Subject: Mapping drone for our field crews

Hello,

We map farmland, quarries and power lines for public agencies. Our multirotors land every half hour, so we want a fixed-wing mapping drone that flies its planned lines by itself. We would take 60 a year for our own crews and partner firms.

It should carry up to 1.5 kg of payload for 4 hours at a cruise of about 65 km/h. Drive it electrically, at 24 V, to suit our chargers. Our usual camera weighs 420 g. Its body is 100 x 74 x 38 mm, with a 60 mm lens that stands out 24 mm, a 1/4-20 thread in one 100 x 38 side, and a 12 V supply. It looks straight down.

There is never a runway. We own rail catapults that take 16 kg at most. They push with two 9 mm cross pins, 160 mm apart, which must come free by themselves at the end of the rail. The aircraft has to get down without a pilot's skill in a grass field 100 m across with 15 m trees around it, and the camera must be fit for the next flight.

Crews drive vans with 1.9 m of load length. Two people should have it ready in 15 minutes with ordinary hand tools. Please keep the span under 4 m, as our launch strips are narrow. We work from -20 to 40 C, and showers happen.

This is a mid-priced professional tool. Cost matters, because some aircraft will be lost, but a cheap one that spoils a day's survey is no use.

The maker will be a typical builder of light unmanned aircraft. It has machining, laminating, moulding and forming of plastics, printing, cutting, sheet metal and electronics assembly in house, and casting, forging and extrusion from suppliers.

Regards,
Head of field operations

---

## What 16 kg and four hours ask

- **Lift.** At 65 km/h (18 m/s) the air's pressure is 200 Pa. With 1.19 m² of wing, 157 N / (200 x 1.19) gives a lift coefficient of 0.66. The trimmed wing's maximum is still to be worked out, and the catapult's end speed checked against it.
- **Energy.** I allow 380 W in cruise, or 1,520 Wh. Two packs of 21.6 V and 40 Ah, with 48 cells each, hold 1,728 Wh. The other 208 Wh are for climb and reserve. With 54 cells each they would hold 1,944 Wh, but twelve more cells of 70 g weigh 0.84 kg, and full payload would bring the pieces alone to 16.7 kg.
- **Gusts.** I size the wing for 4 g.
- **Landing.** This decides most of the layout.

## Getting in and out of a field with trees

| Question | Chosen | Alternative | Why it loses |
|---|---|---|---|
| Landing | Parachute | Belly landing | At a glide of about 12:1, clearing 15 m trees takes 180 m |
| | | Lift rotors | Four 0.5 m rotors need about 2.4 kW to hover 16 kg; their motors and booms find no room in the mass |
| Airframe | Flying wing, 3.57 m span | Wing with tail | A boom of about 0.9 m is one more piece to rig, and stands where the canopy's cords run |
| Propeller | In front | Behind | It would turn in the path of catapult pins and cords, and its mass would pull the balance aft |
| Skins | Formed ASA on foam | Glass sandwich | Lighter and tauter, but 360 skins a year would be laid up and cured by hand |

## Landing on its back

All doors are in the belly. The canopy leaves there too, so the aircraft hangs upside down and the lens points away from the ground. A 3 m canopy with a drag coefficient of 2.2 has 7.07 m², so 16 kg sinks at √(2 x 157 / (1.225 x 2.2 x 7.07)) = 4.1 m/s, with about 132 J.

Under the crest the plywood walls stop 13 mm short of the upper skin, and expanded polypropylene fills the gap. Three soft pads stand 2 mm over the camera.

A servo latch frees the hatch and a torsion spring swings it 120 degrees. Two coil springs then push the bag out with 38 N, falling to 9 N after 38 mm.

At cruise speed the open canopy could pull 200 Pa x 2.2 x 7.07 m² = 3.1 kN; the real opening load is to be tested. Two front cords tie to lugs 90 mm ahead of the centre of mass. The rear one loops round a 5 mm pin 76 mm behind it, in a 7075 fork that rings the wing joiner's sleeve. The rear share is 90/166, or 1.7 kN, which shears the pin's two sections at 43 MPa. After touchdown a linear servo of 60 N draws the slack pin, and the canopy spills.

## Wings that fit a van

Each panel plugs in 325 mm from the centre line. With its joiner it is 1,700 mm long.

- **Joiner:** 25 x 2 mm carbon tube, 240 mm engaged. In level flight a panel lifts 52 N at 0.59 m from the joint, so 4 g gives 123 N m. Over a section modulus of 770 mm³ that is 160 MPa.
- **Incidence:** an 8 mm carbon pin in a bush whose bore is long fore and aft, so it takes no fore-and-aft load.
- **Lock:** one M6 cone-point screw runs down an offset countersink and draws the panel home. The electrical plug mates on the way.
- **Spar:** 10 x 1 mm carbon caps on a 4 mm plywood web. The worst place is about 700 mm out, where 63 N m over 24 mm of depth puts about 260 MPa into a cap. 7075 splices carry the caps' force round the spar's bend.

The fins are screwed to the centre body in the joint, so they need no seam of their own.

## Two elevons steer everything

A 1.2 N m servo drives each elevon through a 16 mm arm and a 20 mm horn, which gives 1.5 N m. At 100 km/h and full throw, 473 Pa on 0.5 x 0.05 m at a 25 mm lever asks 0.3 N m. An aramid strip is both hinge and seal.

## Motor, folding blades and current

The 440 mm propeller takes 2.4 N m at 7,400 rpm, or 1.86 kW, straight from a 380 rpm/V motor. A geared motor would add wear and mass. The peak of 2.7 N m draws about 110 A, or 55 A a pack, behind 80 A fuses.

A 20 g blade with its mass at 115 mm or less pulls up to 1.4 kN, or 55 MPa in its 4 mm pivot screw. Before landing the controller parks the blades level. They can fold back to a stop at 46 degrees.

The motor controller loses about 50 W. It is screwed through its cover to a finned plate in the propeller's wash. At an estimated 1.4 W/K it reaches 76 C on a 40 C day.

## Pieces for 60 aircraft a year

At this volume forms for thin sheet pay, and injection moulds do not. Most of the frame is flat, so it needs no tools.

| Pieces | Material | Process | What it asks of the shape |
|---|---|---|---|
| 6 wing skins | ASA 0.8 mm | Vacuum formed, routed | Open shells, 2 mm inside corners |
| Ribs, webs, trays, fins, battery hatches | Plywood | Laser | Slots and tenons |
| 20 stringers, tail webs, roof strips | Rigid foam | Laser | Flat; half laps in the stringers |
| Crush ribs, wall pads | Expanded polypropylene | Laser | Flat blocks |
| Nose, tips, frames, parachute tub and hatch | PA12 | Powder printing | Pieces under 380 mm |
| Lugs, fork, splices | 7075 | Laser, anodised | Flat plates |
| Equipment bay covers, avionics tray | 5052 | Laser | Flat sheet |
| Camera bracket | 5052 | Laser, brake | One bend |
| Collet, ring, yoke / firewall | 7075 / 6061 | Turned, milled | Round or block stock |
| Heat plate | 6063 | Sawn profile | Constant section |

Bought in: carbon tubes, rods and strips, motor, blades, servos, packs, radio, camera, parachute and fasteners.

## Leads and water

The packs meet at a fused power module, then an arming plug isolates the motor. A two-pole switch cuts the electronics and their backup battery, which keeps latch and release alive if the packs fail. The elevon servos' leads pass the main web over the joiner sleeve and run behind the spar through grommets. None crosses the parachute bay. Foam gaskets seal the rims of the bay and battery hatches, and water-repellent mesh covers the boards' air slots. Rain in the nose leaves by a chin outlet, and two 3 mm drains empty the body while it lies on its back.

## Building and servicing

The centre frame slots together round the sleeve, is bonded into the upper skin, and is closed by the lower one. Panels are built alike. Afterwards the motor goes in from the front, and boards, camera and servos go in behind screwed covers. In the field the panels slide on and are locked, the packs are strapped in, the parachute is packed, and the arming plug goes in last.

## Check against the request

| Target | Verdict |
|---|---|
| 16 kg at take-off | **Missed with full payload.** The design mass is 15 kg, and my list of pieces adds up to 14.9 kg with a 0.5 kg camera module, so 1.5 kg makes 15.9 kg. The list leaves out the leads: 1.7 m of thick wire weigh about 0.16 kg and the thin leads 0.12 kg, which makes 16.2 kg before glue and paint. About 1.1 kg of payload is allowed, which leaves 0.2 kg for glue and paint, to be confirmed by weighing. For full payload at least 0.2 kg, and as much again as glue and paint weigh, has to come out of frame and skins; where is still to be worked out, and the model doesn't have it |
| 1.5 kg payload | Four 5 N/mm mounts sag 0.7 mm; strength to be tested, and see mass |
| 4 h at 65 km/h | To be tested: 1,520 of 1,728 Wh, at an assumed 380 W, with less to spare in the cold, where the packs' two 10 W heaters can take 80 Wh in 4 hours |
| 24 V | Met for the drive: 21.6 V nominal, 25.2 V full. Whether your chargers stop at 25.2 V, for six lithium-ion cells in series, is still to be asked |
| Camera | To be tested: body, thread and 12 V supply fit, but the view through the 44 mm window is unproven |
| Catapult pins | Met: 9.6 mm notches, open aft, at 160 mm; launch strength to be tested |
| 100 m field, camera unharmed | To be tested, once opening height and drift in wind are worked out; for the camera see hard ground below |
| Span under 4 m | Met: 3.57 m |
| 1.9 m van | Met: 1.70 m |
| Ready in 15 minutes | To be tested; twelve battery hatch screws count against it |
| -20 to 40 C, showers | To be tested |
| Flies planned lines by itself | To be tested: autopilot, satellite receiver and airspeed sensor are in the model |
| Mid price | Not costed |

Trade-offs, of which all but the last stay open:

- On hard ground only about 6 mm of stroke is left before the end ribs bear, and the skin must then be inspected. Stopping from 4.1 m/s in 6 mm takes about 140 g on average, so lower end ribs, and lower root ribs in the panels beside them, with deeper foam over both have to be worked out.
- ASA will not outlast a laminate through cold and repeated landings. Parked in full sun, well above its 45 C bonding temperature, it can ripple. As crews work in up to 40 C, closer stringers or another skin material must cure that.
- A folded blade has 7 degrees to the wing. At the stop's 9 mm lever, 1.1 mm of wear uses that up, so the manual needs a wear limit and an inspection interval.
- 2.4 N m is above the motor's rating of 2,000 W: at 21.6 V it asks about 2,070 W, and the 2.7 N m peak about 2,380 W. A stronger motor or a propeller that takes less has to be chosen.
- The aircraft does not balance on its fins, and is rigged on a trestle.

design.py (build123d, millimetres) builds the pieces and their assembly, and ends with product, the parts list, where each made piece names the folder of its shop programs. Its other words: bodies: what moves as one, the first standing still; joins: how the copies of a body hold; joints: a tree, each at 0 in the pose drawn; stops: copies that meet at the end of a range; loops: pins that close a linkage; springs: their two ends; cables: drawn only; order: each copy with the way it comes from, and how far; show: about six seconds of the product at work; yearly: how many are made in a year; spec: the ratings, loads, sizes and flows of such a product; drives: what moves each axis; tools: tool points with their payload; balances: it walks, flies, swims or balances. Part 1 of 5:

FILE: design.py
"""Flying-wing survey drone, 3.57 m span: centre body, two plug-on panels with elevons, folding tractor propeller, parachute.

Wing coordinates: x aft from the root's leading edge, y toward the right tip, z up from the chord plane.
"side" is -1 for left and 1 for right; "face" is 1 for the upper surface and -1 for the lower.
"""

import functools
import math
from bisect import bisect
from itertools import accumulate

from build123d import *


SIDES = (-1, 1)
CHORD_PLANE = 222  # over the fins' lower edges

# ---- Wing surface
JOINT, TIP = 325, 1785
TIP_ROUND, TIP_SPIGOT, TIP_WALL, TIP_HOLLOW = 10, 6, 2, (14, 56)  # the tip is rounded off by a cap of its own
TIP_ANGLES = range(0, 81, 16)
SKIN_TIP = TIP - TIP_ROUND
BELLY = 27  # depth of the flat underside
OUTER_BELLY = 7
# station, leading edge, trailing edge, crest, belly, length over which the belly rises to the trailing edge
PLAN = [
    (0, 0, 634, 58, BELLY, 150),
    (100, 3, 632, 58, BELLY, 150),
    (200, 14, 619, 56, BELLY, 146),
    (JOINT, 39, 586, 52, BELLY, 135),
    (400, 57, 562, 47.5, 24, 128),
    (500, 84, 520, 39.5, 19, 114),
    (600, 116, 480, 31.5, 14, 98),
    (700, 150, 455, 26, 10.5, 84),
    (800, 185, 448, 23.5, 8.3, 75),
    (875, 211, 454, 22.3, 7.3, 71),
    (950, 237, 470, 21.5, OUTER_BELLY, 70),
    (TIP, 525, 702, 14.5, OUTER_BELLY, 70),
]
REFLEX = (2.38, 3.2, 1.9, 0.8)  # Bernstein weights of the upper surface: crest at 29% of the chord, hollow toward the trailing edge
CHIN = 0.07  # share of the chord over which the underside rounds into the belly
# The skins are bonded at 45 C with elastic polyurethane: they lie taut at every rated temperature, and the bond spreads their pull in the cold
SKIN = 0.8
GLUE = 0.15  # bond line under the skins
SEAM = 0.09  # half the bond line between upper and lower skin
TAPE_REACH, TAPE_BOND = 12, 0.01  # glass tape in the bond line laps both skins so far behind the leading edge
TAIL_T = 0.84  # upright thickness of the lower skin where it ends
JOINT_GAP = 0.15  # each skin stops this short of the wing joint
INSIDE = SKIN + GLUE
CENTRE_BAYS, PANEL_BAYS = 26, 40  # lofted sections
TRIM_R = 2  # inside corners that the trimming cutter leaves
TRIM_OVER, PITOT_NOTCH = 4, 4  # cuts run so far out of the skin; the probe's notch runs so far in

PLY, THICK_PLY, PLAY = 3, 4, 0.2
TENON = 14
END_RIB_Y, WALL_Y, AFT_RIB_Y = JOINT - THICK_PLY / 2, 84, 224
FRONT_WEB_X, SPAR_X, REAR_WEB_X = 68, 336, 480
SPAR_TENON_Z, REAR_TENON_Z, FRONT_TENON_Z = 8, -4, 2
WALL_TENON_Z, AFT_TENON_Z = 8, -8
LEAD_WAY_Y, LEAD_WAY_Z, LEAD_WAY_D = 246, 26, 12  # leads pass the main web over the sleeve
END_RIB_SLOTS, END_RIB_SLOT, AFT_WINDOW = (168, 236), (60, 32), (350, 464)
SIGNAL_WAY_AT, SIGNAL_WAY = (298, 35), (26, 14)
MAIN_HOLES, MAIN_HOLE_D = (-284, -190, -140, -48, 48, 140, 190, 284), 34
REAR_SLOTS, REAR_SLOT, REAR_SLOT_PITCH = 7, (44, 22), 60
FRONT_HOLES, FRONT_HOLE_D, FRONT_HOLE_PITCH, FRONT_HOLE_Z = 4, 38, 56, 3
FOAM_T = 3  # rigid foam webs hold the skins in shape
TAIL_WEBS = ((525, JOINT - THICK_PLY), (570, 280))  # x, half length
ROOF_STRIP, ROOF_STRIP_X = (10, 8), (98, 148, 198, 292)
# The aircraft lands on its back, on grass: under the crest nothing hard stands higher than PAD_Z, and foam that springs back fills the rest
PAD_Z, WALL_PAD_X, WALL_PAD_T, CRUSH_T = 44, (105, 280), 10, 20
GUTTER, DRAIN_X, DRAIN_D = 5, 184, 3  # on its back, rain runs along the wall pads to a drain in each

# ---- Battery bays
PACK_X, PACK, PACK_R = 201, (142, 220, 61), 10  # 48 cells of 21.4 x 70.8: three in line, in nested layers of five, six and five; a light spacer of 10 behind them keeps them forward, for the balance
MONITOR, MONITOR_Z = (12, 80, 26), -7  # protection board and fuse, on the pack's front; it is also the grip
PACK_PLUG_AT = (108.5, 96, -3)  # mouth of the plug's shroud, with 14 of finger room on each side
TRAY_L, TRAY_Z, TRAY_TENON_X = 160, 37.5, (190, 250)
TRAY_WINDOW, TRAY_SLOT, TRAY_PITCH = (40, 84), (40, 28), (60, 186)
BEAM_H, BEAM_TENON_Z, BEAM_GAP = 28, 27, 2
BEAM_X = [PACK_X + way * (PACK[0] / 2 + BEAM_GAP + PLY / 2) for way in SIDES]
STOP_Y, STOP_FOOT_Z, STOP_SEAT = (-90, 90), -12, (6, 16)
STRAP_W, STRAP_T, STRAP_Y, BUCKLE, BUCKLE_Z = 25, 1.2, (-60, 60), (8, 30, 20), -3
STRAP_SLOT, STRAP_BAR, STRAP_SPLIT = (28, 3), 9, 2  # a strap's sewn loop slips through the split onto the bar under its slot

# ---- Wing joint
JOINER_X, JOINER_Z, JOINER_D, JOINER_WALL, ENGAGED = 316, 6, 25, 2, 240
SLEEVE_D, SLIDE = 28, 0.1
PIN_X, PIN_Z, PIN_D, PIN_ENGAGED, PIN_PASS = 450, -3, 8, 70, 11  # the pin enters before the lock tab
BUSH_BODY, BUSH_BORE, BUSH_RIM, BUSH_L, MOUTH = (18, 14), (10, 8.3), 3, 10, 1.2
DOWELS, DOWEL_D, DOWEL_L, DOWEL_PASS = ((515, -5), (434, -16)), 4, 10, 5.5
LOCK_X, LOCK_Y, LOCK_Z, LOCK_HOLE = 152, 378, 28, 8
LOCK_SCREW, LOCK_TIP_D, LOCK_INSERT = (6, 12), 1.5, (7, 6)  # ISO 4027 with a 90 degree point
LOCK_SEAT, LOCK_DRAW = (3, 8), 1.5  # the tab's countersink lies so far inboard of the screw, whose point takes up 1.4 either way
TAB_W, TAB_T, TAB_HEAD_W, TAB_HEAD_L, TAB_END, TAB_LEAD = 16, 6, 30, 6, 8, 3
BLOCK_W, BLOCK_Z, BLOCK_FLANGE, BLOCK_BOSS, TAB_PLAY = 24, (-3, 9.5), (42, 24), (14, 15), 0.6
PLUG_X, PLUG_Z, PLUG_W, PLUG_H, PLUG_L = 385, 0, 24, 12, 14
PRY_SLOTS, PRY_W = ((62, 110), (280, 322)), 2  # slits in the seam, in which the panel is levered off

# ---- Fins
FIN_T, FIN_ROOT_X, FIN_HEEL_X, FIN_TOE_X, FIN_FOOT_X = 4, 425, 602, 703, 560
FIN_TOE_R, FIN_FOOT_R = 12, 80
FIN_SCREWS, FIN_HEAD_PASS, ANCHOR_FLANGE, ANCHOR_BARREL = ((434, 9), (497, -6)), 10.5, (12, 0.8), (6.5, 4.5)

# ---- Panel frame
ROOT_Y = JOINT + FIN_T
ROOT_FACE = ROOT_Y + THICK_PLY
CRANK = (SPAR_X, 1040)
SPAR_END = (576, TIP)
SPAR_SWEEP = math.degrees(math.atan2(SPAR_END[0] - CRANK[0], SPAR_END[1] - CRANK[1]))
CAP_W, CAP_T = 10, 1
OUTER_CAP_L = 760
SPLICE_LEG, SPLICE_W, SPLICE_T, SPLICE_BOND, CRANK_TENON = 60, 14, 1.5, 0.35, 8
LEAD_D, LEAD_Z, LEAD_BEHIND_SPAR, SPAR_HOLE_Y, SPAR_HOLE_Z = 8, 2, 22, 362, 22
GROMMET_BORE, GROMMET_D, GROMMET_LIP, GROMMET_BARB = 5, 12, 2, 0.7
LEAD_RIBS = ("waist", "crank", "inner elevon", "servo")
SENSOR_X, SENSOR_WAY_X, SENSOR_WAY, HOSE_WAY, HOSE_WAY_D = 163, 138, (36, 22), (724, 0), 12

# ---- Elevons
ELEVON_Y = (1135, 1640)
ELEVON_CHORD, ELEVON_HALF, ELEVON_RANGE = 50, 7, 25  # square to the hinge; half its depth there
HINGE_GAP, END_GAP, UNDER_GAP = 0.45, 3.2, 7  # at full throw the swept hinge closes an end gap by 1.5
HINGE_SWEEP = math.degrees(math.atan2(PLAN[-1][2] - PLAN[-2][2], PLAN[-1][0] - PLAN[-2][0]))
WEDGE = math.degrees(math.atan2(ELEVON_HALF - SKIN - SEAM, ELEVON_CHORD))
STRIP_W, STRIP_T, STRIP_L = 16, 0.5, 500  # aramid hinge
HINGE_Z = ELEVON_HALF - SKIN - STRIP_T / 2
HINGE_WEB_X = -10.5
ELEVON_SPAR_X, ELEVON_SPAR_L = 3, 515
CORE_X, CORE_L, END_RIB_X = (8.5, 42), 241.5, (5.5, 41)
HORN_T, HORN_X, HORN_EYE_R = 2, (5.2, 27), 4

# ---- Servos and linkages
SERVO_X, SERVO_W, SERVO_H = (-8, 27.5), 15, 32.5  # about the output's axis
EAR_X, EAR_W, EAR_T, EAR_DOWN, EAR_HOLES = (-15, 34.5), 12, 2, 7, (-11.5, 31)
SPLINE_D, SPLINE_UP, SPLINE_IN = 6, 4.5, 6  # 25-tooth servo spline
ARM_HUB_D, ARM_HUB_Z, ARM_T, ARM_END_R = 9, (0.5, 6), 2.5, 3.2
ARM_L, LATCH_ARM_L, SERVO_RANGE = 16, 22, 32
BALL_D, BALL_NECK, BALL_FLAT, LINK_EYE_R, LINK_T, LINK_L = 5.8, 4, 2.4, 4, 3, 17
ROD_L, LINK_HOLE, ARM_SCREW_HOLE, LATCH_RAMP = 40, 2.1, 3.2, (3, 1.2)
SERVO_AT_X = -56  # ahead of the hinge
LINK_Y = -HORN_T / 2 - BALL_NECK
SERVO_TOP_Y = ARM_HUB_Z[1] - HORN_T / 2
SERVO_Z = -OUTER_BELLY + INSIDE + 0.3 + SERVO_W / 2
LINK_Z = SERVO_Z - ARM_L
ACCESS_AT = (-46, 13)
LUG_T, LUG_W, ARM_SLOT = 10, 6, (24, 4.5)

# ---- Hatches and their frames, all in the belly
HATCH_T, HATCH_GAP, HATCH_R, HATCH_HOLE, EDGE_BREAK = 1, 0.3, 6, 3.8, 0.3
FRAME_T, WEB_T, BOSS_D, BOSS_H, INSERT_D, INSERT_L = 2, 1.6, 8, 6, 4, 4
CLEAR_M3, CLEAR_M4, TAPPING_PILOT = 3.4, 4.5, 1.8
ACCESS_OPEN, ACCESS_COVER, ACCESS_FRAME = (54, 52), (61, 72), (67, 86)
ACCESS_SCREWS = [(x, y) for x in (-20, 20) for y in (-31, 31)]
REAR_BAY = (393, 262)
BATTERY_AT = (192, 203.5)
BATTERY_OPEN, BATTERY_HATCH, BATTERY_FRAME = (206, 222), (232, 231), (240, 234.6)  # fingers have 41 ahead of the pack and 23 behind it
BATTERY_HATCH_T, BATTERY_STEP, BATTERY_SIDE_SCREW = 2.5, 10, (86, 110)  # ahead of the pack and behind it, the opening steps in for a screw
BATTERY_SCREWS = [(side * 111.5, 0) for side in SIDES] + [(PACK_X - BATTERY_AT[0] + way * BATTERY_SIDE_SCREW[0], side * BATTERY_SIDE_SCREW[1]) for way in SIDES for side in SIDES]
GUIDE_X, GUIDE_L, GUIDE_H, GUIDE_PITCH = 211, 18, 18, 68
SEAL_W, SEAL_ROOF, LEDGE_RIB_H = 4, 1.5, 8
BATTERY_SEAL, BAY_SEAL = (4, 2.8), (3, 2.1)  # closed-cell foam of 8 kPa: free, and with the hatch screwed down on its bosses
BAY_HALF_OPEN, BAY_HALF_HATCH, BAY_HALF_FRAME, BAY_SCREW_Y, BAY_HATCH_T = 61, 74, 77, 69.5, 1.5
CONTROLLER_OPEN, AVIONICS_OPEN, PAYLOAD_OPEN, BAY_LEDGE = (55, 93), (103.5, 176), (202, 292), 5
BAY_FRAME_X = (47, 303)
CONTROLLER_SCREWS, AVIONICS_SCREWS, PAYLOAD_SCREWS = ([(x, side * BAY_SCREW_Y) for x in xs for side in SIDES] for xs in ((74,), (112, 168), (212, 282)))
EQUIPMENT_SCREWS = CONTROLLER_SCREWS + AVIONICS_SCREWS + PAYLOAD_SCREWS
OUTLET_AT, OUTLET_L, OUTLET_W, OUTLET_PITCH, OUTLETS = (140, 30), 36, 5, 12, 4
MESH = (46, 52, 0.5)
XT90, XT90_PIN, XT90_PITCH, XT90_SHROUD = (10.4, 21, 18), (4.5, 10), 11, 1
QS8, QS8_PIN, QS8_PITCH, PLUG_GRIP = (13, 26, 20), (8, 12), 13, 14
ARMING_X, ARMING_Z = 189, 4 - BELLY
SWITCH_AT, SWITCH_CUT, SWITCH_DEPTH, SWITCH_BEZEL, SWITCH_BARB = (74, -45), (19.2, 22), 12.5, (21, 24, 2), 0.6
SWITCH_TAGS, SWITCH_TAG = [(x, y) for y in (-5.5, 5.5) for x in (0, -7)], (0.8, 4.8, 7.5)
# On the catapult the aircraft sits on its launch lugs, ahead of the centre of mass, and on the belly under the main web; nothing stands behind the lugs
LAUNCH_X, LAUNCH_W, LAUNCH_T, LAUNCH_Z, LAUNCH_PIN_D, LAUNCH_PIN_Z = 205, 36, 4, (-50, 14), 9, -39
BRIDLE_X, BRIDLE_FOOT, BRIDLE_EYE, BRIDLE_EYE_Z, BRIDLE_Y, BRIDLE_D = 150, (7, -44), (6, 8), -35, 86, 2.5
LUG_HOLES = [(-10, 5), (10, -10)]
LUG_BOLTS = [(at + x, z) for at in (LAUNCH_X, BRIDLE_X) for x, z in LUG_HOLES]
LAUNCH_Y = WALL_Y - THICK_PLY / 2 - LAUNCH_T / 2

# ---- Canopy release, under the joiner sleeve; x is measured from the sleeve's axis
RELEASE_Z, RELEASE_PIN, RELEASE_HOLE, RELEASE_STROKE = -16.5, (5, 16), 5.2, 10
CHEEK_T, SPACER_T, FORK_FOOT, FORK_KNEE, RISER_WELL, RISER_LIP = 3, 4, (-11, 14), 4, 13, 5
FORK_HALF = SPACER_T / 2 + CHEEK_T
ACTUATOR, ACTUATOR_Y, ACTUATOR_EAR, ACTUATOR_EAR_X = (18, 42, 15), -16, (8, 2), 6.7  # its nose, left of the fork
PUSH_ROD_D, PUSH_ROD_Y, PISTON, PIN_SOCKET = 8, (-8, 10.5), (10, 3), 4.5  # from the nose, run out
RELEASE_X, RELEASE_Y, RELEASE_COVER_END, RELEASE_FLANGE, RELEASE_POCKET_END = (-12.5, 17.5), (-78, 9), -6, 3.8, -69.5
RELEASE_SCREWS, RELEASE_LEAD_WAY = [(13.5, -13), (-8, -73.5)], 10

# ---- Avionics bay
DECK_X, DECK_Z, DECK_T, DECK_FLANGE = (64, 184), 36, 2, 10
DECK_WINDOWS = (((71, 101), 48), ((106, 172), 86))  # from x to x, width
ESC_AT, ESC_SIZE, ESC_EAR_Y, UNIT_EAR_T = (sum(CONTROLLER_OPEN) / 2, 14), (36, 74, 13), 42, 2.5
HEAT_SIZE, HEAT_LAND, HEAT_FIN, HEAT_FINS, HEAT_FIN_PITCH, HEAT_R = (92, 46, 2), (8, 4.5), (1.2, 12), 15, 5.2, 0.5  # 1.4 W/K in the climb: 76 C at 50 W on a 40 C day
MODULE_X, MODULE_Z, MODULE_SIZE, MODULE_EAR_Y = 81, 32, (30, 56, 18), 33
STACK_X, STACK_TRAY, STACK_WINDOW = 139, (70, 120, 3), (44, 96)
DAMPER_D, DAMPER_H, DAMPER_STUD, DAMPER_TAP, DAMPER_WAIST = 10, 10, 6, 4, 0.6  # boards and camera float at 33 Hz; the shaft turns at 79 Hz or more
STACK_DAMPERS = [(x, y) for x in (-27, 27) for y in (-53, 53)]
BOARD, BOARD_R, BOARD_HOLE = (66, 88, 1.6), 3, 3.2
BOARD_HOLES = [(x, y) for x in (-28.5, 28.5) for y in (-39.5, 39.5)]
SHORT_POST, LONG_POST, POST_STUD = 6, 15, 6
DAMPER_TOP = DECK_Z - 1
STACK_Z = DAMPER_TOP - DAMPER_H - STACK_TRAY[2]
AUTOPILOT_Z = STACK_Z - SHORT_POST
POWER_Z = AUTOPILOT_Z - BOARD[2] - LONG_POST
# sockets on the boards' edges: the way that the mouth faces on the board, and the place along that edge
AUTOPILOT_PORTS = {"receiver": ((0, -1), 13), "airspeed": ((0, -1), -1), "controller": ((0, -1), -14), "radio": ((0, 1), 15), "link": ((0, 1), 0), "current": ((0, 1), -15), "camera": ((1, 0), -22)}
POWER_PORTS = {"right servo": ((0, -1), 14), "latch": ((0, -1), 0), "supply": ((0, -1), -14), "left servo": ((0, 1), 16), "link": ((0, 1), 0), "radio": ((0, 1), -15), "camera": ((1, 0), 26.5), "release": ((1, 0), 16.5), "backup": ((-1, 0), 20)}
BACKUP_AT, BACKUP_SIZE, CLIP_T, CLIP_ARM_W, CLIP_BARB = (139, -30), (39, 52, 10), 1.2, 16, 0.6
RADIO_SIZE, RADIO_JACKS, SMA_D, SMA_L = (46, 32, 12), [(-15, -9), (15, -9)], 6.35, 7
DIPOLE_AT, DIPOLE_SIZE = (400, -210), (80, 12, 1)
RECEIVER_SIZE, RECEIVER_H, MAST_TOP = (40, 40, 10), 40, 36

# ---- Camera
CAMERA_X, CAMERA_BODY, CAMERA_Z, LENS_D, LENS_L = 245, (74, 100, 38), 4, 60, 24
BRACKET_T, BRACKET_R, BRACKET_W, BRACKET_REAR, UPRIGHT_W, UPRIGHT_H = 2, 2, 112, 43, 70, 44
BUFFER_D, BUFFER_H, BUFFER_STUD = 15, 15, 10
BRACKET_Z = -BELLY + HATCH_T + BUFFER_H
CAMERA_DAMPERS = [(x, y) for x in (-26, 34) for y in (-48, 48)]
TRIPOD_D, TRIPOD_HOLE, TRIPOD_Z = 6.35, 6.6, CAMERA_Z + CAMERA_BODY[2] / 2  # 1/4-20 UNC
WINDOW_D, WINDOW_T, WINDOW_HOLE = 56, 1.5, 44

# ---- Parachute bay, with heights over the belly
TUB_X, TUB_IN, TUB_WALL, TUB_ROOF = 406, (114, 350), 1, (67, 47)
TUB_FLANGE, TUB_FLANGE_Y, TUB_FLANGE_T, TUB_BASE, TUB_RIBS = 135.4, (-197, 218), 1.5, 5.4, (-38, 0, 38)
TUB_LAND, TUB_LAND_Y = 128, (-193, 211)
TUB_END = 182  # beyond it the latch has a housing of its own, as the printer takes 380 at most
DOOR, DOOR_R, DOOR_T, DOOR_RANGE = (124, 360), 4, 1.4, 120  # open, it is past centre and clear of the bag
DOOR_BEAM_X, DOOR_BEAM, DOOR_BEAM_Y, DOOR_RAMP, DOOR_END_RIB = 52, (2, 32), (-173, 100, 173), 30, (3, 12)
DOOR_RIB, DOOR_CROSS_RIBS, DOOR_RIB_PITCH = 4, 7, 52
STRIKE, CORD_NOTCH = (46, 11, 0.5), (8, 3.2)
GASKET_T, GASKET_SEAT = 4, 4.2  # soft open-cell foam, squeezed by 30%
DOOR_AXIS = (-181, -4.5)  # y, height
KNUCKLE_X, KNUCKLE_W, KNUCKLE_R, KNUCKLE_TAIL, CHEEK_W, HINGE_PIN_D = (-47, 47), 12, 4.2, 12, 5.5, 4
CHEEK_FOOT, KNUCKLE_FOOT, GUSSET_T, GUSSET_H = 10, 60, 3, 42
HINGE_HALF = KNUCKLE_W / 2 + HATCH_GAP + CHEEK_W
HINGE_PIN_L = 2 * (KNUCKLE_X[1] + HINGE_HALF)
COIL_WIRE, COIL_D, COIL_TURNS, COIL_PITCH, COIL_LEGS, COIL_PRELOAD = 1.5, 6.5, 30.25, 1.6, (15, 30), 200  # 0.27 N m shut, 0.11 open; the hatch's weight gives 0.2
COIL_L, LEG_HOLE, LEG_LUG = COIL_TURNS * COIL_PITCH, 2, (6, 5)
LATCH_AT, LATCH_TOP, LATCH_RANGE = (0, 195), ARM_HUB_Z[1] - ARM_T - STRIKE[2], 80
LATCH_COVER, LATCH_SCREW_X, LATCH_TONGUE = (78, 25), 33, 30
EJECTOR_T, EJECTOR_SKIRT, EJECTOR_GAP, EJECTOR_STROKE = 1.2, 8, 0.6, 38
EJECTOR_END_GAP = 1.5  # room for the tray to tilt, as the hatch lets one end go first; its pins stay in their slots
EJECTOR_PIN_X, EJECTOR_PIN, EJECTOR_PIN_OUT, EJECTOR_BOSS_D = (-25, 25), (3, 14), 7.5, 7
SPRING_Y, SPRING_TOP, SPRING_CUP_D, SPRING_SPIGOT = (-105, 105), 53.5, 20, (15, 3)
SPRING_WIRE, SPRING_D, SPRING_COILS, SPRING_FREE, SPRING_FITTED = 1.1, 18, 7, 65, 15  # the two give 38 N shut and 9 N at the stop; the bag weighs 4.3 N
BAG = (100, 330)  # 1.6 litres, a hand pack

# ---- Nose; "ahead" is measured forward of the root's leading edge
NOSE_AHEAD, NOSE_BORE = 116, 53
# x, radius of the tube, half width with the blend into the leading edge, top, bottom
NOSE = [(-NOSE_AHEAD, 28, 28, 28, 28), (-80, 28.5, 28.5, 28.5, 28.5), (-42, 29, 29, 29, 29), (-26, 29, 31.5, 29.2, 29), (-14, 29, 38, 29.6, 29), (-5, 29.5, 48, 30, 29),
        (1, 30, 60, 30.4, 29), (8, 30, 69, 31, 29), (20, 29, 68, 32, 28.6), (34, 26, 52, 33, 27), (48, 18, 28, 32.5, 23)]
NOSE_SECTIONS, NOSE_POINTS = 25, 32
NOSE_LIP = 1  # the blend ends in a lip so thick, and the bond's bead fairs it into the skin
VENTS, VENT_RISE = ((84, 7), (75, 4.5)), 28  # ahead, diameter; degrees above the axis
DUCT_W, DUCT_X = 40, 14  # the nose tube's spigot passes the leading edge here
NOSE_FLOOR_X, NOSE_SPIGOT_D, NOSE_SPIGOT_WALL, NOSE_SPIGOT_X = -5, 34, 3, 40
CHIN_X, CHIN_OUTLET = -25, (30, 24)  # rain and most of the motor's air leave here
NOSE_FRAME_X, NOSE_FRAME_T, SOCKET_D, SILL_SLOT, SILL_Z = (17, 46), 1.2, 38, (26, 12), 8
FRAME_SCREWS, FRAME_BOSS, FRAME_PILOT, FRAME_SCREW_HOLE, POWDER_HOLE_D, POWDER_HOLE_Y = [(33, -13), (33, 15)], (7, 11), 2.3, 3.1, 24, 48
MOTOR_D, MOTOR_L, SHAFT_D, SHAFT_OUT, MOTOR_PCD = 50, 62, 6, 32, 30  # four M4 on a 30 mm circle
SHAFT_BACK, INDEX_MAGNET, INDEX_SIZE, INDEX_EAR_Y, INDEX_EAR = 1, (6, 3), (14, 8), 10, (5, 2)
SPIGOT_L, SPIGOT_D, RIM_D, RIM_T, CONE_D, CONE_L, FIREWALL_T = 10, 52.7, 55, 1, (48, 26), 21, 3
SHAFT_HOLE, RECESS_D, RECESS_L, COOLING_D, COOLING_PCD, SCREW_WELL = 10, 19, 15, 12, 35, 8
FIREWALL_AHEAD = NOSE_AHEAD - SPIGOT_L
LEAD_IN, THREAD_LEAD = 0.5, 0.8  # chamfers
NOSE_SCREWS = (90, 180, 270)  # about the shaft, from the top
COLLET_AHEAD, COLLET_L, COLLET_D, COLLET_HEAD, TAPER_L, COLLET_BORE_L, SLIT, COLLET_THREAD = 126, 45, 8, 14, 12, 13, 0.8, 18
NECK_D, NECK_END = 10, 15  # the nut's 10 N m puts 130 MPa into the neck
RING_AHEAD, RING_D, RING_L, RING_BORE = 128, 18, 15, 10.2
YOKE_AHEAD = RING_AHEAD + RING_L
YOKE_L, YOKE_W, YOKE_T, YOKE_BORE, FORK_W, RELIEF_D = 72, 15.9, 12, 8.05, 8.1, 3
PIVOT_R, PIVOT_D, PIVOT_BORE, PIVOT_L, YOKE_R = 30, 4, 4.02, 16, 1
ROOT_T, ROOT_HALF, ROOT_R, ROOT_L, ROOT_HEEL = 8, 5, 4.2, 14, 2
FOLD, TAIL_R, TAIL_LEVER, FORK_END = 46, 2, 9, 18  # folded so far, the blades clear the wing all round with 7 degrees to spare
FOLDED = {-1: 20, 1: FOLD}
PROP_PITCH = 305
BLADE = [(20, 14, 6.5), (35, 22, 5), (60, 29, 4), (95, 31, 3.2), (130, 27, 2.5), (160, 20, 1.8), (180, 12, 1.3), (190, 5, 0.9)]  # from the pivot, chord, thickness

# ---- Probe and tail antenna
PITOT_Y, PITOT_D, PITOT_OUT, PITOT_IN = 731, 5, 28, 25
PITOT_BLOCK, SENSOR_SIZE = (20, 14, 10), (20, 14, 10)
STUB_Y, STUB_D, STUB_X, STUB_Z = -292, 22, (582, 616), -1.4
STALK_D, STALK_X = 4, 474

# Ribs of a panel: station, thickness, lightening windows from x to x
RIBS = {
    "root": (ROOT_Y + THICK_PLY / 2, THICK_PLY, ((70, 110), (186, 221), (238, 273))),
    "pin": (410, PLY, ((88, 131), (149, 187), (205, 235), (253, 278), (350, 393), (411, 438))),
    "joiner": (568, THICK_PLY, ((134, 174), (193, 224), (242, 265), (350, 390))),
    "waist": (PITOT_Y + PITOT_BLOCK[1] / 2 + PLY / 2, PLY, ((240, 265), (283, 322))),
    "crank": (CRANK[1], PLY, ((286, 316),)),
    "inner elevon": (ELEVON_Y[0] - PLY / 2 - GLUE, PLY, ((318, 352),)),
    "servo": (1335, PLY, ((388, 418),)),
    "outer elevon": (ELEVON_Y[1] + PLY / 2 + GLUE, PLY, ()),
}
# Stringers of a panel, in plan; they stand from skin to skin and leave no flat field much over 50 wide
STRINGER_Y = ROOT_FACE + 0.5
STRINGERS = {
    "Front stringer A": ((118, STRINGER_Y), (300, 990)),
    "Front stringer B": ((177, STRINGER_Y), (302, 860)),
    "Front stringer C": ((229, STRINGER_Y), (306, 737.5)),
    "Front stringer D": ((281, STRINGER_Y), (298, 565.5)),
    "Aft stringer A": ((404, STRINGER_Y), (388, 1038)),
    "Aft stringer B": ((468, STRINGER_Y), (424, 700)),
    "Aft stringer C": ((520, STRINGER_Y), (462, 565.5)),
    "Aft stringer D": ((418, 830), (448, 1131)),
    "Outer stringer A": ((384, 1042), (472, 1333)),
    "Outer stringer B": ((513, 1470), (607, 1766)),
}
RIB_RIM, RIB_NOSE, RIB_TAIL, WINDOW_R = 7, 3, 2.5, 8  # a rib starts so far behind the leading edge, and ends where it is so deep

LOW = (Align.CENTER, Align.CENTER, Align.MIN)
HIGH = (Align.CENTER, Align.CENTER, Align.MAX)


def sin(degrees):
    return math.sin(math.radians(degrees))


def cos(degrees):
    return math.cos(math.radians(degrees))


def tan(degrees):
    return math.tan(math.radians(degrees))


def steps(start, end, count):
    return [start + (end - start) * k / count for k in range(count + 1)]


def mid(pair):
    return (pair[0] + pair[1]) / 2


def span(pair):
    return pair[1] - pair[0]


# ================================================================ The wing's surface


def faired(rows, at, straight_end=False):
    """The other columns of a table at any value of its first, on curves that never overshoot the rows."""
    k = max(min(bisect([row[0] for row in rows], at) - 1, len(rows) - 2), 0)
    last, length = len(rows) - 2, rows[k + 1][0] - rows[k][0]
    t = (at - rows[k][0]) / length

    def rate(i, j):
        return (rows[i + 1][j] - rows[i][j]) / (rows[i + 1][0] - rows[i][0])

    def slope(i, j):
        if i == 0:
            return 0
        if i > last - straight_end:
            return rate(last, j)
        a, b = rate(i - 1, j), rate(i, j)
        return 2 * a * b / (a + b) if a * b > 0 else 0

    return [(1 + 2 * t) * (1 - t) ** 2 * rows[k][j] + t * (1 - t) ** 2 * length * slope(k, j) + t * t * (3 - 2 * t) * rows[k + 1][j] + t * t * (t - 1) * length * slope(k + 1, j)
            for j in range(1, len(rows[0]))]


@functools.cache
def station(y):
    """Leading edge, trailing edge, crest, belly and tail length."""
    return faired(PLAN, abs(y), straight_end=True)


def contour(y, face, u):
    """x and distance from the chord plane. u runs from 0 to 1 above; below from 0 to 3, over chin, belly and tail."""
    lead, trail, crest, belly, tail = station(y)
    chord = trail - lead
    if face > 0:
        s = u * u
        fullness = sum(math.comb(3, k) * w * s**k * (1 - s) ** (3 - k) for k, w in enumerate(REFLEX))
        return lead + chord * s, SEAM + crest * u * (1 - s) * fullness + SKIN * s
    if u < 1:
        return lead + CHIN * chord * (1 - cos(90 * u)), SEAM + (belly - SEAM) * sin(90 * u)
    if u < 2:
        return lead + CHIN * chord + (chord * (1 - CHIN) - tail) * (u - 1), belly
    t = u - 2
    return trail - tail * (1 - t), belly - (belly - TAIL_T - SEAM) * (1.5 * t * t - 0.5 * t**3)


def surface(y, face, u, inset=0):
    """x and z of a point that lies so far under the outer surface."""
    (x, h), (xa, ha), (xb, hb) = (contour(y, face, u + step) for step in (0, -1e-5, 1e-5))
    run = math.hypot(xb - xa, hb - ha)
    return x + inset * (hb - ha) / run, face * (h - inset * (xb - xa) / run)


def u_over(x, y, face, inset):
    """u of that surface over a point of the plan."""
    low, high = 0, 1 if face > 0 else 3
    for _ in range(30):
        u = (low + high) / 2
        low, high = (u, high) if surface(y, face, u, inset)[0] < x else (low, u)
    return u


def height(x, y, face, inset=INSIDE):
    """z of that surface over a point of the plan."""
    return surface(y, face, u_over(x, y, face, inset), inset)[1]


def surface_edges(y, face, inset, overrun=0):
    """The aerofoil's curves from the leading edge aft; overrun carries them on past the trailing edge."""
    def curve(start, end, shares):
        points = [surface(y, face, start + (end - start) * share, inset) for share in shares]
        return Edge.make_spline([Vector(x, y, z) for x, z in points], parameters=shares)

    if face > 0:
        return [curve(0, 1 + overrun / span(station(y)) / 2, [share**1.3 for share in steps(0, 1, 20)])]
    chin, tail = curve(0, 1, steps(0, 1, 10)), curve(2, 3 + overrun / station(y)[4], steps(0, 1, 6))
    return [chin, Edge.make_line(chin @ 1, tail @ 0), tail]


def band(outer, inner):
    """A closed wire from two runs of curves."""
    return Wire([*outer, Edge.make_line(outer[-1] @ 1, inner[-1] @ 1), *inner[::-1], Edge.make_line(inner[0] @ 0, outer[0] @ 0)])


CENTRE_STATIONS = steps(-JOINT + JOINT_GAP, JOINT - JOINT_GAP, CENTRE_BAYS)
PANEL_STATIONS = steps(JOINT + JOINT_GAP, SKIN_TIP - JOINT_GAP, PANEL_BAYS)
PANEL_STATIONS.insert(1, mid(PANEL_STATIONS))  # the belly starts to rise in the first bay


@functools.cache
def skin(face, panel):
    """An untrimmed skin of the centre body or of the right panel."""
    def section(y):
        square_end = station(y)[1] - surface(y, face, 1 if face > 0 else 3, SKIN)[0]  # the trailing edge is trimmed upright
        return band(surface_edges(y, face, 0), surface_edges(y, face, SKIN, square_end))

    return Solid.make_loft([section(y) for y in (PANEL_STATIONS if panel else CENTRE_STATIONS)])


def spar_x(y):
    return SPAR_X + max(y - CRANK[1], 0) * tan(SPAR_SWEEP)


def hinge_x(y):
    return station(y)[1] - ELEVON_CHORD / cos(HINGE_SWEEP)


def hinge_frame(side):
    """On the hinge line at the horn, in the chord plane: x square to the hinge and aft, y along it."""
    return Pos(hinge_x(mid(ELEVON_Y)), side * mid(ELEVON_Y)) * Rot(0, 0, -side * HINGE_SWEEP)


def servo_bay(side):
    return hinge_frame(side) * Pos(ACCESS_AT[0], side * ACCESS_AT[1], -OUTER_BELLY)


def rear_bay(side):
    return Pos(REAR_BAY[0], side * REAR_BAY[1], -BELLY) * Rot(0, 0, 90)


def battery_bay(side):
    return Pos(BATTERY_AT[0], side * BATTERY_AT[1], -BELLY)


def cut_out(width, length):
    """The opening for a hatch of that size."""
    with BuildSketch() as opening:
        RectangleRounded(width + 2 * HATCH_GAP, length + 2 * HATCH_GAP, HATCH_R + HATCH_GAP)
    return opening.sketch


def centre_trim(face):
    """All that is routed out of a centre skin, in plan."""
    with BuildSketch() as plan:
        RectangleRounded(2 * DUCT_X, DUCT_W, 3 * TRIM_R)
        with Locations((STUB_X[1] - HATCH_GAP, STUB_Y)):
            RectangleRounded(2 * span(STUB_X), STUB_D + 2 * HATCH_GAP, (STUB_D - STALK_D) / 2 - 0.5)
        if face < 0:
            bay = (CONTROLLER_OPEN[0] - BAY_LEDGE, PAYLOAD_OPEN[1] + BAY_LEDGE)
            openings = [((mid(bay), 0), span(bay), 2 * BAY_HALF_HATCH), ((TUB_X, mid(TUB_LAND_Y)), TUB_LAND, span(TUB_LAND_Y)),
                        ((JOINER_X + mid(RELEASE_X), mid(RELEASE_Y)), span(RELEASE_X), span(RELEASE_Y))]
            for side in SIDES:
                openings += [((BATTERY_AT[0], side * BATTERY_AT[1]), *BATTERY_HATCH), ((REAR_BAY[0], side * REAR_BAY[1]), *ACCESS_COVER[::-1])]
                with Locations(*[(x, side * LAUNCH_Y) for x in (LAUNCH_X, BRIDLE_X)]):
                    SlotOverall(LAUNCH_W + LAUNCH_T + 1, LAUNCH_T + 2 * HATCH_GAP)
            for at, width, length in openings:
                with Locations(at):
                    add(cut_out(width, length))
    return plan.sketch


def panel_trim(face, pitot):
    """All that is routed out of a right panel skin, in plan."""
    gap = (HINGE_GAP if face > 0 else UNDER_GAP) / cos(HINGE_SWEEP)
    with BuildSketch() as plan:
        Polygon(*[(hinge_x(y) - gap, y) for y in ELEVON_Y], *[(station(y)[1] + 2 * TRIM_OVER, y) for y in ELEVON_Y[::-1]], align=None)
        fillet(plan.vertices(), TRIM_R)
        for slit, width in [((FIN_ROOT_X - TRIM_OVER, FIN_HEEL_X), FIN_T + GLUE), *[(slit, PRY_W) for slit in PRY_SLOTS if face > 0]]:
            with Locations((mid(slit), JOINT - TRIM_OVER)):
                RectangleRounded(span(slit), 2 * (TRIM_OVER + width), TRIM_R)
        if face > 0:
            with Locations((LOCK_X, LOCK_Y)):
                Circle(LOCK_HOLE / 2)
        else:
            with Locations(Pos(0, 0, OUTER_BELLY) * servo_bay(1)):
                add(cut_out(*ACCESS_COVER))
        if pitot:
            with Locations((station(PITOT_Y)[0] - TRIM_OVER, PITOT_Y)):
                RectangleRounded(2 * (TRIM_OVER + PITOT_NOTCH), PITOT_D + 2 * HATCH_GAP, TRIM_R)
    return plan.sketch


def trimmed_skin(face, side=0):
    """A skin of the centre body (side 0) or of a panel, with its openings."""
    trim = panel_trim(face, pitot=side > 0) if side else centre_trim(face)
    blank = skin(face, bool(side))
    with BuildPart() as shell:
        add(blank)
        extrude(trim, amount=80, both=True, mode=Mode.SUBTRACT)
        if side < 0:
            mirror(about=Plane.XZ, mode=Mode.REPLACE)
    return shell.part


DRAINS = [(DRAIN_X, side * WALL_Y) for side in SIDES]


def make_centre_upper_skin():
    trimmed = trimmed_skin(1)
    with BuildPart() as shell:
        add(trimmed)
        with Locations(*DRAINS):
            Hole(DRAIN_D / 2)
    return shell.part


def make_centre_lower_skin():
    return trimmed_skin(-1)


def make_left_upper_skin():
    return trimmed_skin(1, -1)


def make_left_lower_skin():
    return trimmed_skin(-1, -1)


def make_right_upper_skin():
    return trimmed_skin(1, 1)


def make_right_lower_skin():
    return trimmed_skin(-1, 1)


def tape_section(y):
    chord = span(station(y))
    ends = {1: math.sqrt(TAPE_REACH / chord), -1: math.acos(1 - TAPE_REACH / (CHIN * chord)) / (math.pi / 2)}

    def run(inset):
        lower, upper = (Edge.make_spline([Vector(x, y, z) for x, z in [surface(y, face, ends[face] * share, inset) for share in steps(0, 1, 6)[::face]]], parameters=steps(0, 1, 6)) for face in SIDES)
        return [lower, Edge.make_line(lower @ 1, upper @ 0), upper]

    return band(run(SKIN + TAPE_BOND), run(INSIDE - TAPE_BOND))


def nose_tape(side, panel):
    """It is laid wet round the ribs' noses, and closes the torsion box across the seam in the leading edge."""
    strip = Solid.make_loft([tape_section(y) for y in (PANEL_STATIONS if panel else CENTRE_STATIONS) if y > DUCT_W / 2])
    with BuildPart() as tape:
        add(strip)
        if side < 0:
            mirror(about=Plane.XZ, mode=Mode.REPLACE)
        elif panel:
            with Locations(Pos(station(PITOT_Y)[0], PITOT_Y) * Rot(0, 90, 0)):
                Cylinder(PITOT_D / 2 + HATCH_GAP, 2 * TAPE_REACH, mode=Mode.SUBTRACT)
    return tape.part


def make_left_centre_tape():
    return nose_tape(-1, False)


def make_right_centre_tape():
    return nose_tape(1, False)


def make_left_panel_tape():
    return nose_tape(-1, True)


def make_right_panel_tape():
    return nose_tape(1, True)


NOSE_ANGLES = steps(0, 360, NOSE_POINTS)[:-1]


def nose_point(x, a):
    """On a round tube that flares sideways into the leading edge."""
    radius, half_width, top, bottom = faired(NOSE, x)
    return Vector(x, -sin(a) * (radius + (half_width - radius) * abs(sin(a)) ** 3), -cos(a) * (top + bottom) / 2 + (top - bottom) / 2 * cos(a) ** 2)


def nose_ring(points):
    return Wire([Edge.make_spline(points, periodic=True, parameters=steps(0, 1, NOSE_POINTS))])


def lip_point(a, inset):
    """So far under the wing's surface, where the blend over it has thinned to its lip."""
    low, high, proud = NOSE_FLOOR_X, NOSE[-1][0], GLUE + NOSE_LIP
    for _ in range(20):
        x, y, z = nose_point((low + high) / 2, a)
        face = 1 if z > 0 else -1
        thicker = x < station(y)[0] - proud or abs(z) > abs(height(x, y, face, -proud))
        low, high = (x, high) if thicker else (low, x)
    x, z = surface(y, face, u_over(x, y, face, -proud), inset)
    return Vector(x, y, z)


def ahead_of_lip():
    """All that is kept of the nose: its wall crosses the blend at the lip, square to the skin."""
    over, under = ([lip_point(a, inset) for a in NOSE_ANGLES] for inset in (-TRIM_OVER, TRIM_OVER))
    front, back = [Vector(-NOSE_AHEAD - TRIM_OVER, 2 * y, 2 * z) for _, y, z in over], [Vector(NOSE[-1][0], y / 2, z / 2) for _, y, z in under]
    return Solid.make_loft([nose_ring(points) for points in (front, over, under, back)], ruled=True)


def make_nose_tube():
    outside = Solid.make_loft([nose_ring([nose_point(x, a) for a in NOSE_ANGLES]) for x in steps(NOSE[0][0], NOSE[-1][0], NOSE_SECTIONS)])
    kept = ahead_of_lip()
    wing = Solid.make_loft([band(surface_edges(y, 1, -GLUE), surface_edges(y, -1, -GLUE)) for y in steps(-100, 100, 8)])
    with BuildPart() as nose:
        add(outside)
        add(kept, mode=Mode.INTERSECT)
        with BuildSketch(Plane.YZ.offset(-NOSE_AHEAD)):
            Circle(NOSE_BORE / 2)
        extrude(amount=NOSE_AHEAD + NOSE_FLOOR_X, mode=Mode.SUBTRACT)
        add(wing, mode=Mode.SUBTRACT)
        with BuildSketch(Plane.YZ.offset(NOSE_FLOOR_X)):  # the spigot takes the motor's loads into the nose frame
            Circle(NOSE_SPIGOT_D / 2)
        extrude(amount=NOSE_SPIGOT_X - NOSE_FLOOR_X)
        chamfer(nose.faces().filter_by(Plane.YZ).sort_by_distance((NOSE_SPIGOT_X, 0, 0))[0].edges(), MOUTH)
        with BuildSketch(Plane.YZ.offset(NOSE_FLOOR_X)):
            Circle(NOSE_SPIGOT_D / 2 - NOSE_SPIGOT_WALL)
        extrude(amount=NOSE_SPIGOT_X - NOSE_FLOOR_X, mode=Mode.SUBTRACT)
        with BuildSketch():
            with Locations((CHIN_X, 0)):
                RectangleRounded(*CHIN_OUTLET, WINDOW_R)
        extrude(amount=-NOSE_BORE, mode=Mode.SUBTRACT)
        holes = [(ahead, side * (90 - VENT_RISE), d) for ahead, d in VENTS for side in SIDES]
        holes += [(NOSE_AHEAD - SPIGOT_L / 2, angle, CLEAR_M3) for angle in NOSE_SCREWS]
        for ahead, angle, d in holes:
            with Locations(Pos(-ahead, 0, 0) * Rot(angle, 0, 0)):
                Cylinder(d / 2, NOSE_BORE, align=LOW, mode=Mode.SUBTRACT)
    return nose.part


def nose_frame_section(y, wall):
    xs = steps(NOSE_FRAME_X[0] + wall, NOSE_FRAME_X[1] - wall, 6)
    return band(*[[Edge.make_spline([Vector(x, y, height(x, y, face, INSIDE + wall)) for x in xs])] for face in (1, -1)])


def make_nose_frame():
    """A closed box from bay wall to bay wall. The motor's leads, and air for its controller, pass over a sill that stops water."""
    half, front, back = WALL_Y - THICK_PLY / 2, *NOSE_FRAME_X
    outside, inside = (Solid.make_loft([nose_frame_section(y, wall) for y in steps(wall - half, half - wall, 4)]) for wall in (0, NOSE_FRAME_T))
    with BuildPart() as frame:
        add(outside)
        add(inside, mode=Mode.SUBTRACT)
        with BuildSketch(Plane.YZ.offset(front)):
            Circle(SOCKET_D / 2)
        extrude(amount=back - front)
        with BuildSketch(Plane.YZ.offset(front)):
            Circle((NOSE_SPIGOT_D + PLAY) / 2)
        extrude(amount=back - front - NOSE_FRAME_T, mode=Mode.SUBTRACT)
        with BuildSketch(Plane.YZ.offset(back)):
            with Locations((0, SILL_Z)):
                SlotOverall(*SILL_SLOT)
            with GridLocations(2 * POWDER_HOLE_Y, 0, 2, 1):
                Circle(POWDER_HOLE_D / 2)
        extrude(amount=-NOSE_FRAME_T, mode=Mode.SUBTRACT)
        with Locations(*[Pos(x, side * half, z) * Rot(90 * side, 0, 0) for x, z in FRAME_SCREWS for side in SIDES]):
            Cylinder(FRAME_BOSS[0] / 2, FRAME_BOSS[1], align=LOW)
            Cylinder(FRAME_PILOT / 2, FRAME_BOSS[1], align=LOW, mode=Mode.SUBTRACT)
    return frame.part


def make_fin():
    """It is screwed to the end rib on two dowels, and its upper edge fills the seam."""
    y, trail = JOINT + FIN_T / 2, station(JOINT)[1]
    top = [(x, height(x, y, 1, 0)) for x in steps(FIN_ROOT_X, trail, 8)]
    with BuildPart() as fin:
        with BuildSketch() as outline:
            with BuildLine():
                Spline(*top)
                Polyline(top[-1], (FIN_HEEL_X, 0), (FIN_TOE_X, -CHORD_PLANE), (FIN_FOOT_X, -CHORD_PLANE), (FIN_ROOT_X, -BELLY), top[0])
            make_face()
            foot, toe = outline.vertices().group_by(Axis.Y)[0].sort_by(Axis.X)
            fillet(toe, FIN_TOE_R)
            fillet(outline.vertices().sort_by_distance(foot)[0], FIN_FOOT_R)
            for at, d in (((PIN_X, PIN_Z), PIN_PASS), (DOWELS[0], DOWEL_D + PLAY), *[(at, CLEAR_M4) for at in FIN_SCREWS]):
                with Locations(at):
                    Circle(d / 2, mode=Mode.SUBTRACT)
            with Locations(DOWELS[1]):
                SlotOverall(DOWEL_PASS, DOWEL_D + PLAY, mode=Mode.SUBTRACT)
        extrude(amount=FIN_T / 2, both=True)
    return fin.part


# ================================================================ Ribs and webs: flat pieces, drawn with their height along y


def upright(start, end, side=1):
    """Stands a flat piece on a line of the plan."""
    way = Vector(end[0] - start[0], side * (end[1] - start[1]), 0).normalized()
    return Plane((start[0], side * start[1], 0), x_dir=way, z_dir=way.cross(Vector(0, 0, 1))).location


def rib_place(y, side):
    return upright((0, y), (1, y), side)


def rib_edge(x, y, thickness, face, inset=INSIDE):
    """A square-cut edge touches the skin on one of its sides."""
    return face * min(face * height(x, y + way * thickness / 2, face, inset) for way in SIDES)

def rib_outline(y, thickness, windows=(), start=None, end=None):
    """The room between the skins, with a blunt nose and tail, less its lightening windows."""
    start = start or station(y + thickness / 2)[0] + RIB_NOSE
    if not end:
        end = min(station(y + way * thickness / 2)[1] for way in SIDES)
        while rib_edge(end, y, thickness, 1) - rib_edge(end, y, thickness, -1) < RIB_TAIL:
            end -= 1
    xs = [start + (end - start) * share**2 for share in steps(0, 1, 40)]
    top, bottom = ([(x, rib_edge(x, y, thickness, face)) for x in xs] for face in (1, -1))
    with BuildSketch() as rib:
        with BuildLine():
            Spline(*top)
            Spline(*bottom)
            Line(top[0], bottom[0])
            Line(top[-1], bottom[-1])
        make_face()
        for x0, x1 in windows:
            corners = [(x, rib_edge(x, y, thickness, face) - face * RIB_RIM) for x, face in ((x0, -1), (x1, -1), (x1, 1), (x0, 1))]
            with BuildSketch(mode=Mode.SUBTRACT) as window:
                Polygon(*corners, align=None)
                fillet(window.vertices(), min(WINDOW_R, 0.35 * min(corners[3][1] - corners[0][1], corners[2][1] - corners[1][1])))
    return rib.sketch


def web_outline(start, end, thickness, inset=INSIDE):
    """The room between the skins along a line of the plan; x runs along that line."""
    length, place = math.dist(start, end), upright(start, end)

    def edge(along, face):
        sides = [(place * Pos(along, 0, way * thickness / 2)).position for way in SIDES]
        return along, face * min(face * height(p.X, p.Y, face, inset) for p in sides)

    top, bottom = ([edge(along, face) for along in steps(0, length, 24)] for face in (1, -1))
    with BuildSketch() as web:
        with BuildLine():
            Spline(*top)
            Spline(*bottom)
            Line(top[0], bottom[0])
            Line(top[-1], bottom[-1])
        make_face()
    return web.sketch


def joint_face(bore, dowel_bore, screw_bore):
    """The holes that the two ribs at the wing joint have in common."""
    with BuildSketch() as holes:
        with Locations((JOINER_X, JOINER_Z)):
            Circle(bore / 2)
        with Locations(*DOWELS):
            Circle(dowel_bore / 2)
        with Locations(*FIN_SCREWS):
            Circle(screw_bore / 2)
        for at, size in (((PLUG_X, PLUG_Z), (PLUG_W, PLUG_H)), ((SPAR_X, SPAR_TENON_Z), (THICK_PLY, TENON))):
            with Locations(at):
                Rectangle(size[0] + PLAY, size[1] + PLAY)
    return holes.sketch


def tray_and_web_mortises():
    with BuildSketch() as mortises:
        with Locations(*[(x, TRAY_Z + PLY / 2) for x in TRAY_TENON_X]):
            Rectangle(TENON + PLAY, PLY + PLAY)
        with Locations((FRONT_WEB_X, FRONT_TENON_Z), *[(x, BEAM_TENON_Z) for x in BEAM_X]):
            Rectangle(PLY + PLAY, TENON + PLAY)
    return mortises.sketch


INNER_FACE = END_RIB_Y - THICK_PLY / 2
WALL_FACE = WALL_Y + THICK_PLY / 2
SPAR_FRONT, SPAR_BACK, REAR_WEB_FRONT = SPAR_X - THICK_PLY / 2, SPAR_X + THICK_PLY / 2, REAR_WEB_X - PLY / 2


def make_end_rib():
    outline, holes, mortises = rib_outline(END_RIB_Y, THICK_PLY), joint_face(SLEEVE_D + SLIDE, DOWEL_D + SLIDE, CLEAR_M4), tray_and_web_mortises()
    with BuildPart() as rib:
        with BuildSketch():
            add(outline)
            add(holes, mode=Mode.SUBTRACT)
            add(mortises, mode=Mode.SUBTRACT)
            with Locations((REAR_WEB_X, REAR_TENON_Z)):
                Rectangle(PLY + PLAY, TENON + PLAY, mode=Mode.SUBTRACT)
            with Locations((LOCK_X, LOCK_Z + TAB_T / 2)):
                Rectangle(TAB_W + PLAY, TAB_T + PLAY, mode=Mode.SUBTRACT)
            with Locations((PIN_X, PIN_Z)):
                SlotOverall(BUSH_BODY[0] + PLAY, BUSH_BODY[1] + PLAY, mode=Mode.SUBTRACT)
            with Locations(*[(x, 0) for x in END_RIB_SLOTS]):
                SlotOverall(*END_RIB_SLOT, mode=Mode.SUBTRACT)
        extrude(amount=THICK_PLY / 2, both=True)
    return rib.part


def make_bay_wall():
    outline, mortises = rib_outline(WALL_Y, THICK_PLY, end=SPAR_FRONT), tray_and_web_mortises()
    with BuildPart() as wall:
        with BuildSketch():
            add(outline)
            with Locations((SPAR_X, WALL_TENON_Z)):
                Rectangle(THICK_PLY, TENON)
            add(mortises, mode=Mode.SUBTRACT)
            with Locations((JOINER_X, JOINER_Z)):
                Circle((SLEEVE_D + SLIDE) / 2, mode=Mode.SUBTRACT)
            with Locations(*LUG_BOLTS):
                Circle(CLEAR_M4 / 2, mode=Mode.SUBTRACT)
            with Locations(*FRAME_SCREWS):
                Circle(FRAME_SCREW_HOLE / 2, mode=Mode.SUBTRACT)
            with Locations(PACK_PLUG_AT[::2]):
                Rectangle(XT90[0] + PLAY, XT90[1] + PLAY, mode=Mode.SUBTRACT)
            with Locations(SIGNAL_WAY_AT):
                SlotOverall(*SIGNAL_WAY, mode=Mode.SUBTRACT)
            with Locations((mid(WALL_PAD_X), PAD_Z)):
                Rectangle(span(WALL_PAD_X) + PLAY, PAD_Z, align=(Align.CENTER, Align.MIN), mode=Mode.SUBTRACT)
        extrude(amount=THICK_PLY / 2, both=True)
    return wall.part


def pad_outline(x_range, y, thickness):
    """A pad from a level foot up to the upper skin."""
    top = [(x, rib_edge(x, y, thickness, 1)) for x in steps(*x_range, 8)]
    with BuildSketch() as outline:
        with BuildLine():
            Spline(*top)
            Polyline(top[-1], *[(x, PAD_Z) for x in x_range[::-1]], top[0])
        make_face()
    return outline.sketch


def make_wall_pad():
    """It stands between bay wall and upper skin; water passes its notch to the drain."""
    outline = pad_outline(WALL_PAD_X, WALL_Y, WALL_PAD_T)
    with BuildPart() as pad:
        with BuildSketch():
            add(outline)
            with Locations((DRAIN_X, height(DRAIN_X, WALL_Y, 1))):
                Circle(GUTTER, mode=Mode.SUBTRACT)
        extrude(amount=WALL_PAD_T / 2, both=True)
    return pad.part


CAMERA_PAD_T, CAMERA_PAD_Y = 20, (-35, 0, 35)


def make_camera_pad():
    """Soft snubber: in the landing the camera's back meets three of them after 2 mm, before the gel mounts are stretched far."""
    outline = pad_outline([CAMERA_X + way * CAMERA_BODY[0] / 2 for way in (-1, 1)], max(CAMERA_PAD_Y), CAMERA_PAD_T)
    with BuildPart() as pad:
        extrude(outline, amount=CAMERA_PAD_T / 2, both=True)
    return pad.part


def make_aft_rib():
    outline = rib_outline(AFT_RIB_Y, PLY, [AFT_WINDOW], start=SPAR_BACK, end=REAR_WEB_FRONT)
    with BuildPart() as rib:
        with BuildSketch():
            add(outline)
            for x, thickness in ((SPAR_X, THICK_PLY), (REAR_WEB_X, PLY)):
                with Locations((x, AFT_TENON_Z)):
                    Rectangle(thickness, TENON)
        extrude(amount=PLY / 2, both=True)
    return rib.part


def cross_web(x, thickness, tenon_z):
    """A web from end rib to end rib, about the centre line, that takes the aft ribs."""
    outline = web_outline((x, -INNER_FACE), (x, INNER_FACE), thickness).moved(Pos(-INNER_FACE, 0))
    with BuildSketch() as web:
        add(outline)
        for side in SIDES:
            with Locations((side * END_RIB_Y, tenon_z)):
                Rectangle(THICK_PLY, TENON)
            with Locations((side * AFT_RIB_Y, AFT_TENON_Z)):
                Rectangle(PLY + PLAY, TENON + PLAY, mode=Mode.SUBTRACT)
    return web.sketch


def make_main_web():
    outline = cross_web(SPAR_X, THICK_PLY, SPAR_TENON_Z)
    with BuildPart() as web:
        with BuildSketch():
            add(outline)
            for side in SIDES:
                with Locations((side * WALL_Y, WALL_TENON_Z)):
                    Rectangle(THICK_PLY + PLAY, TENON + PLAY, mode=Mode.SUBTRACT)
                with Locations((side * LEAD_WAY_Y, LEAD_WAY_Z)):
                    SlotOverall(2 * LEAD_WAY_D, LEAD_WAY_D, mode=Mode.SUBTRACT)
            with Locations(*[(y, SPAR_TENON_Z) for y in MAIN_HOLES]):
                Circle(MAIN_HOLE_D / 2, mode=Mode.SUBTRACT)
        extrude(amount=THICK_PLY / 2, both=True)
    return web.part


def make_rear_web():
    outline = cross_web(REAR_WEB_X, PLY, REAR_TENON_Z)
    with BuildPart() as web:
        with BuildSketch():
            add(outline)
            with Locations((0, REAR_TENON_Z)), GridLocations(REAR_SLOT_PITCH, 0, REAR_SLOTS, 1):
                SlotOverall(*REAR_SLOT, mode=Mode.SUBTRACT)
            with Locations((STUB_Y, STUB_Z)):
                Circle((STALK_D + SLIDE) / 2, mode=Mode.SUBTRACT)
        extrude(amount=PLY / 2, both=True)
    return web.part


FRONT_WEB = ((FRONT_WEB_X, WALL_FACE), (FRONT_WEB_X, INNER_FACE))


def make_front_web():
    outline, length = web_outline(*FRONT_WEB, PLY), INNER_FACE - WALL_FACE
    with BuildPart() as web:
        with BuildSketch():
            add(outline)
            with Locations((length / 2, FRONT_TENON_Z)):
                Rectangle(length + 2 * THICK_PLY, TENON)
            with Locations((length / 2, FRONT_HOLE_Z)), GridLocations(FRONT_HOLE_PITCH, 0, FRONT_HOLES, 1):
                Circle(FRONT_HOLE_D / 2, mode=Mode.SUBTRACT)
        extrude(amount=PLY / 2, both=True)
    return web.part


def tail_web(x, half):
    outline = web_outline((x, -half), (x, half), FOAM_T).moved(Pos(-half, 0))
    with BuildPart() as web:
        with BuildSketch():
            add(outline)
            if half > -STUB_Y:
                with Locations((STUB_Y, STUB_Z)):
                    Circle((STALK_D + PLAY) / 2, mode=Mode.SUBTRACT)
        extrude(amount=FOAM_T / 2, both=True)
    return web.part


def make_long_tail_web():
    return tail_web(*TAIL_WEBS[0])


def make_short_tail_web():
    return tail_web(*TAIL_WEBS[1])


def make_roof_strip():
    with BuildPart() as strip:
        Box(ROOF_STRIP[0], 2 * (WALL_Y - GUTTER) - WALL_PAD_T, ROOF_STRIP[1], align=HIGH)
    return strip.part


def roof_strip_place(x):
    """Flat against the upper skin."""
    front, back = (height(x + way * ROOF_STRIP[0] / 2, WALL_Y / 2, 1) for way in SIDES)
    return Pos(x, 0, (front + back) / 2) * Rot(0, math.degrees(math.atan2(front - back, ROOF_STRIP[0])), 0)


BAY_W = INNER_FACE - WALL_FACE
CRUSH_X = [PACK_X + k * TRAY_PITCH[0] for k in (-1, 0, 1)]


def make_battery_tray():
    """It lies on two beams, and the pack is strapped up against it."""
    with BuildPart() as tray:
        with BuildSketch():
            Rectangle(TRAY_L, BAY_W)
            with Locations(*[(x - PACK_X, 0) for x in TRAY_TENON_X]):
                Rectangle(TENON, BAY_W + 2 * THICK_PLY)
            with GridLocations(*TRAY_PITCH, 2, 1):
                RectangleRounded(*TRAY_WINDOW, WINDOW_R, mode=Mode.SUBTRACT)
            with GridLocations(*TRAY_PITCH, 2, 2):
                SlotOverall(*TRAY_SLOT, mode=Mode.SUBTRACT)
        extrude(amount=PLY / 2, both=True)
    return tray.part
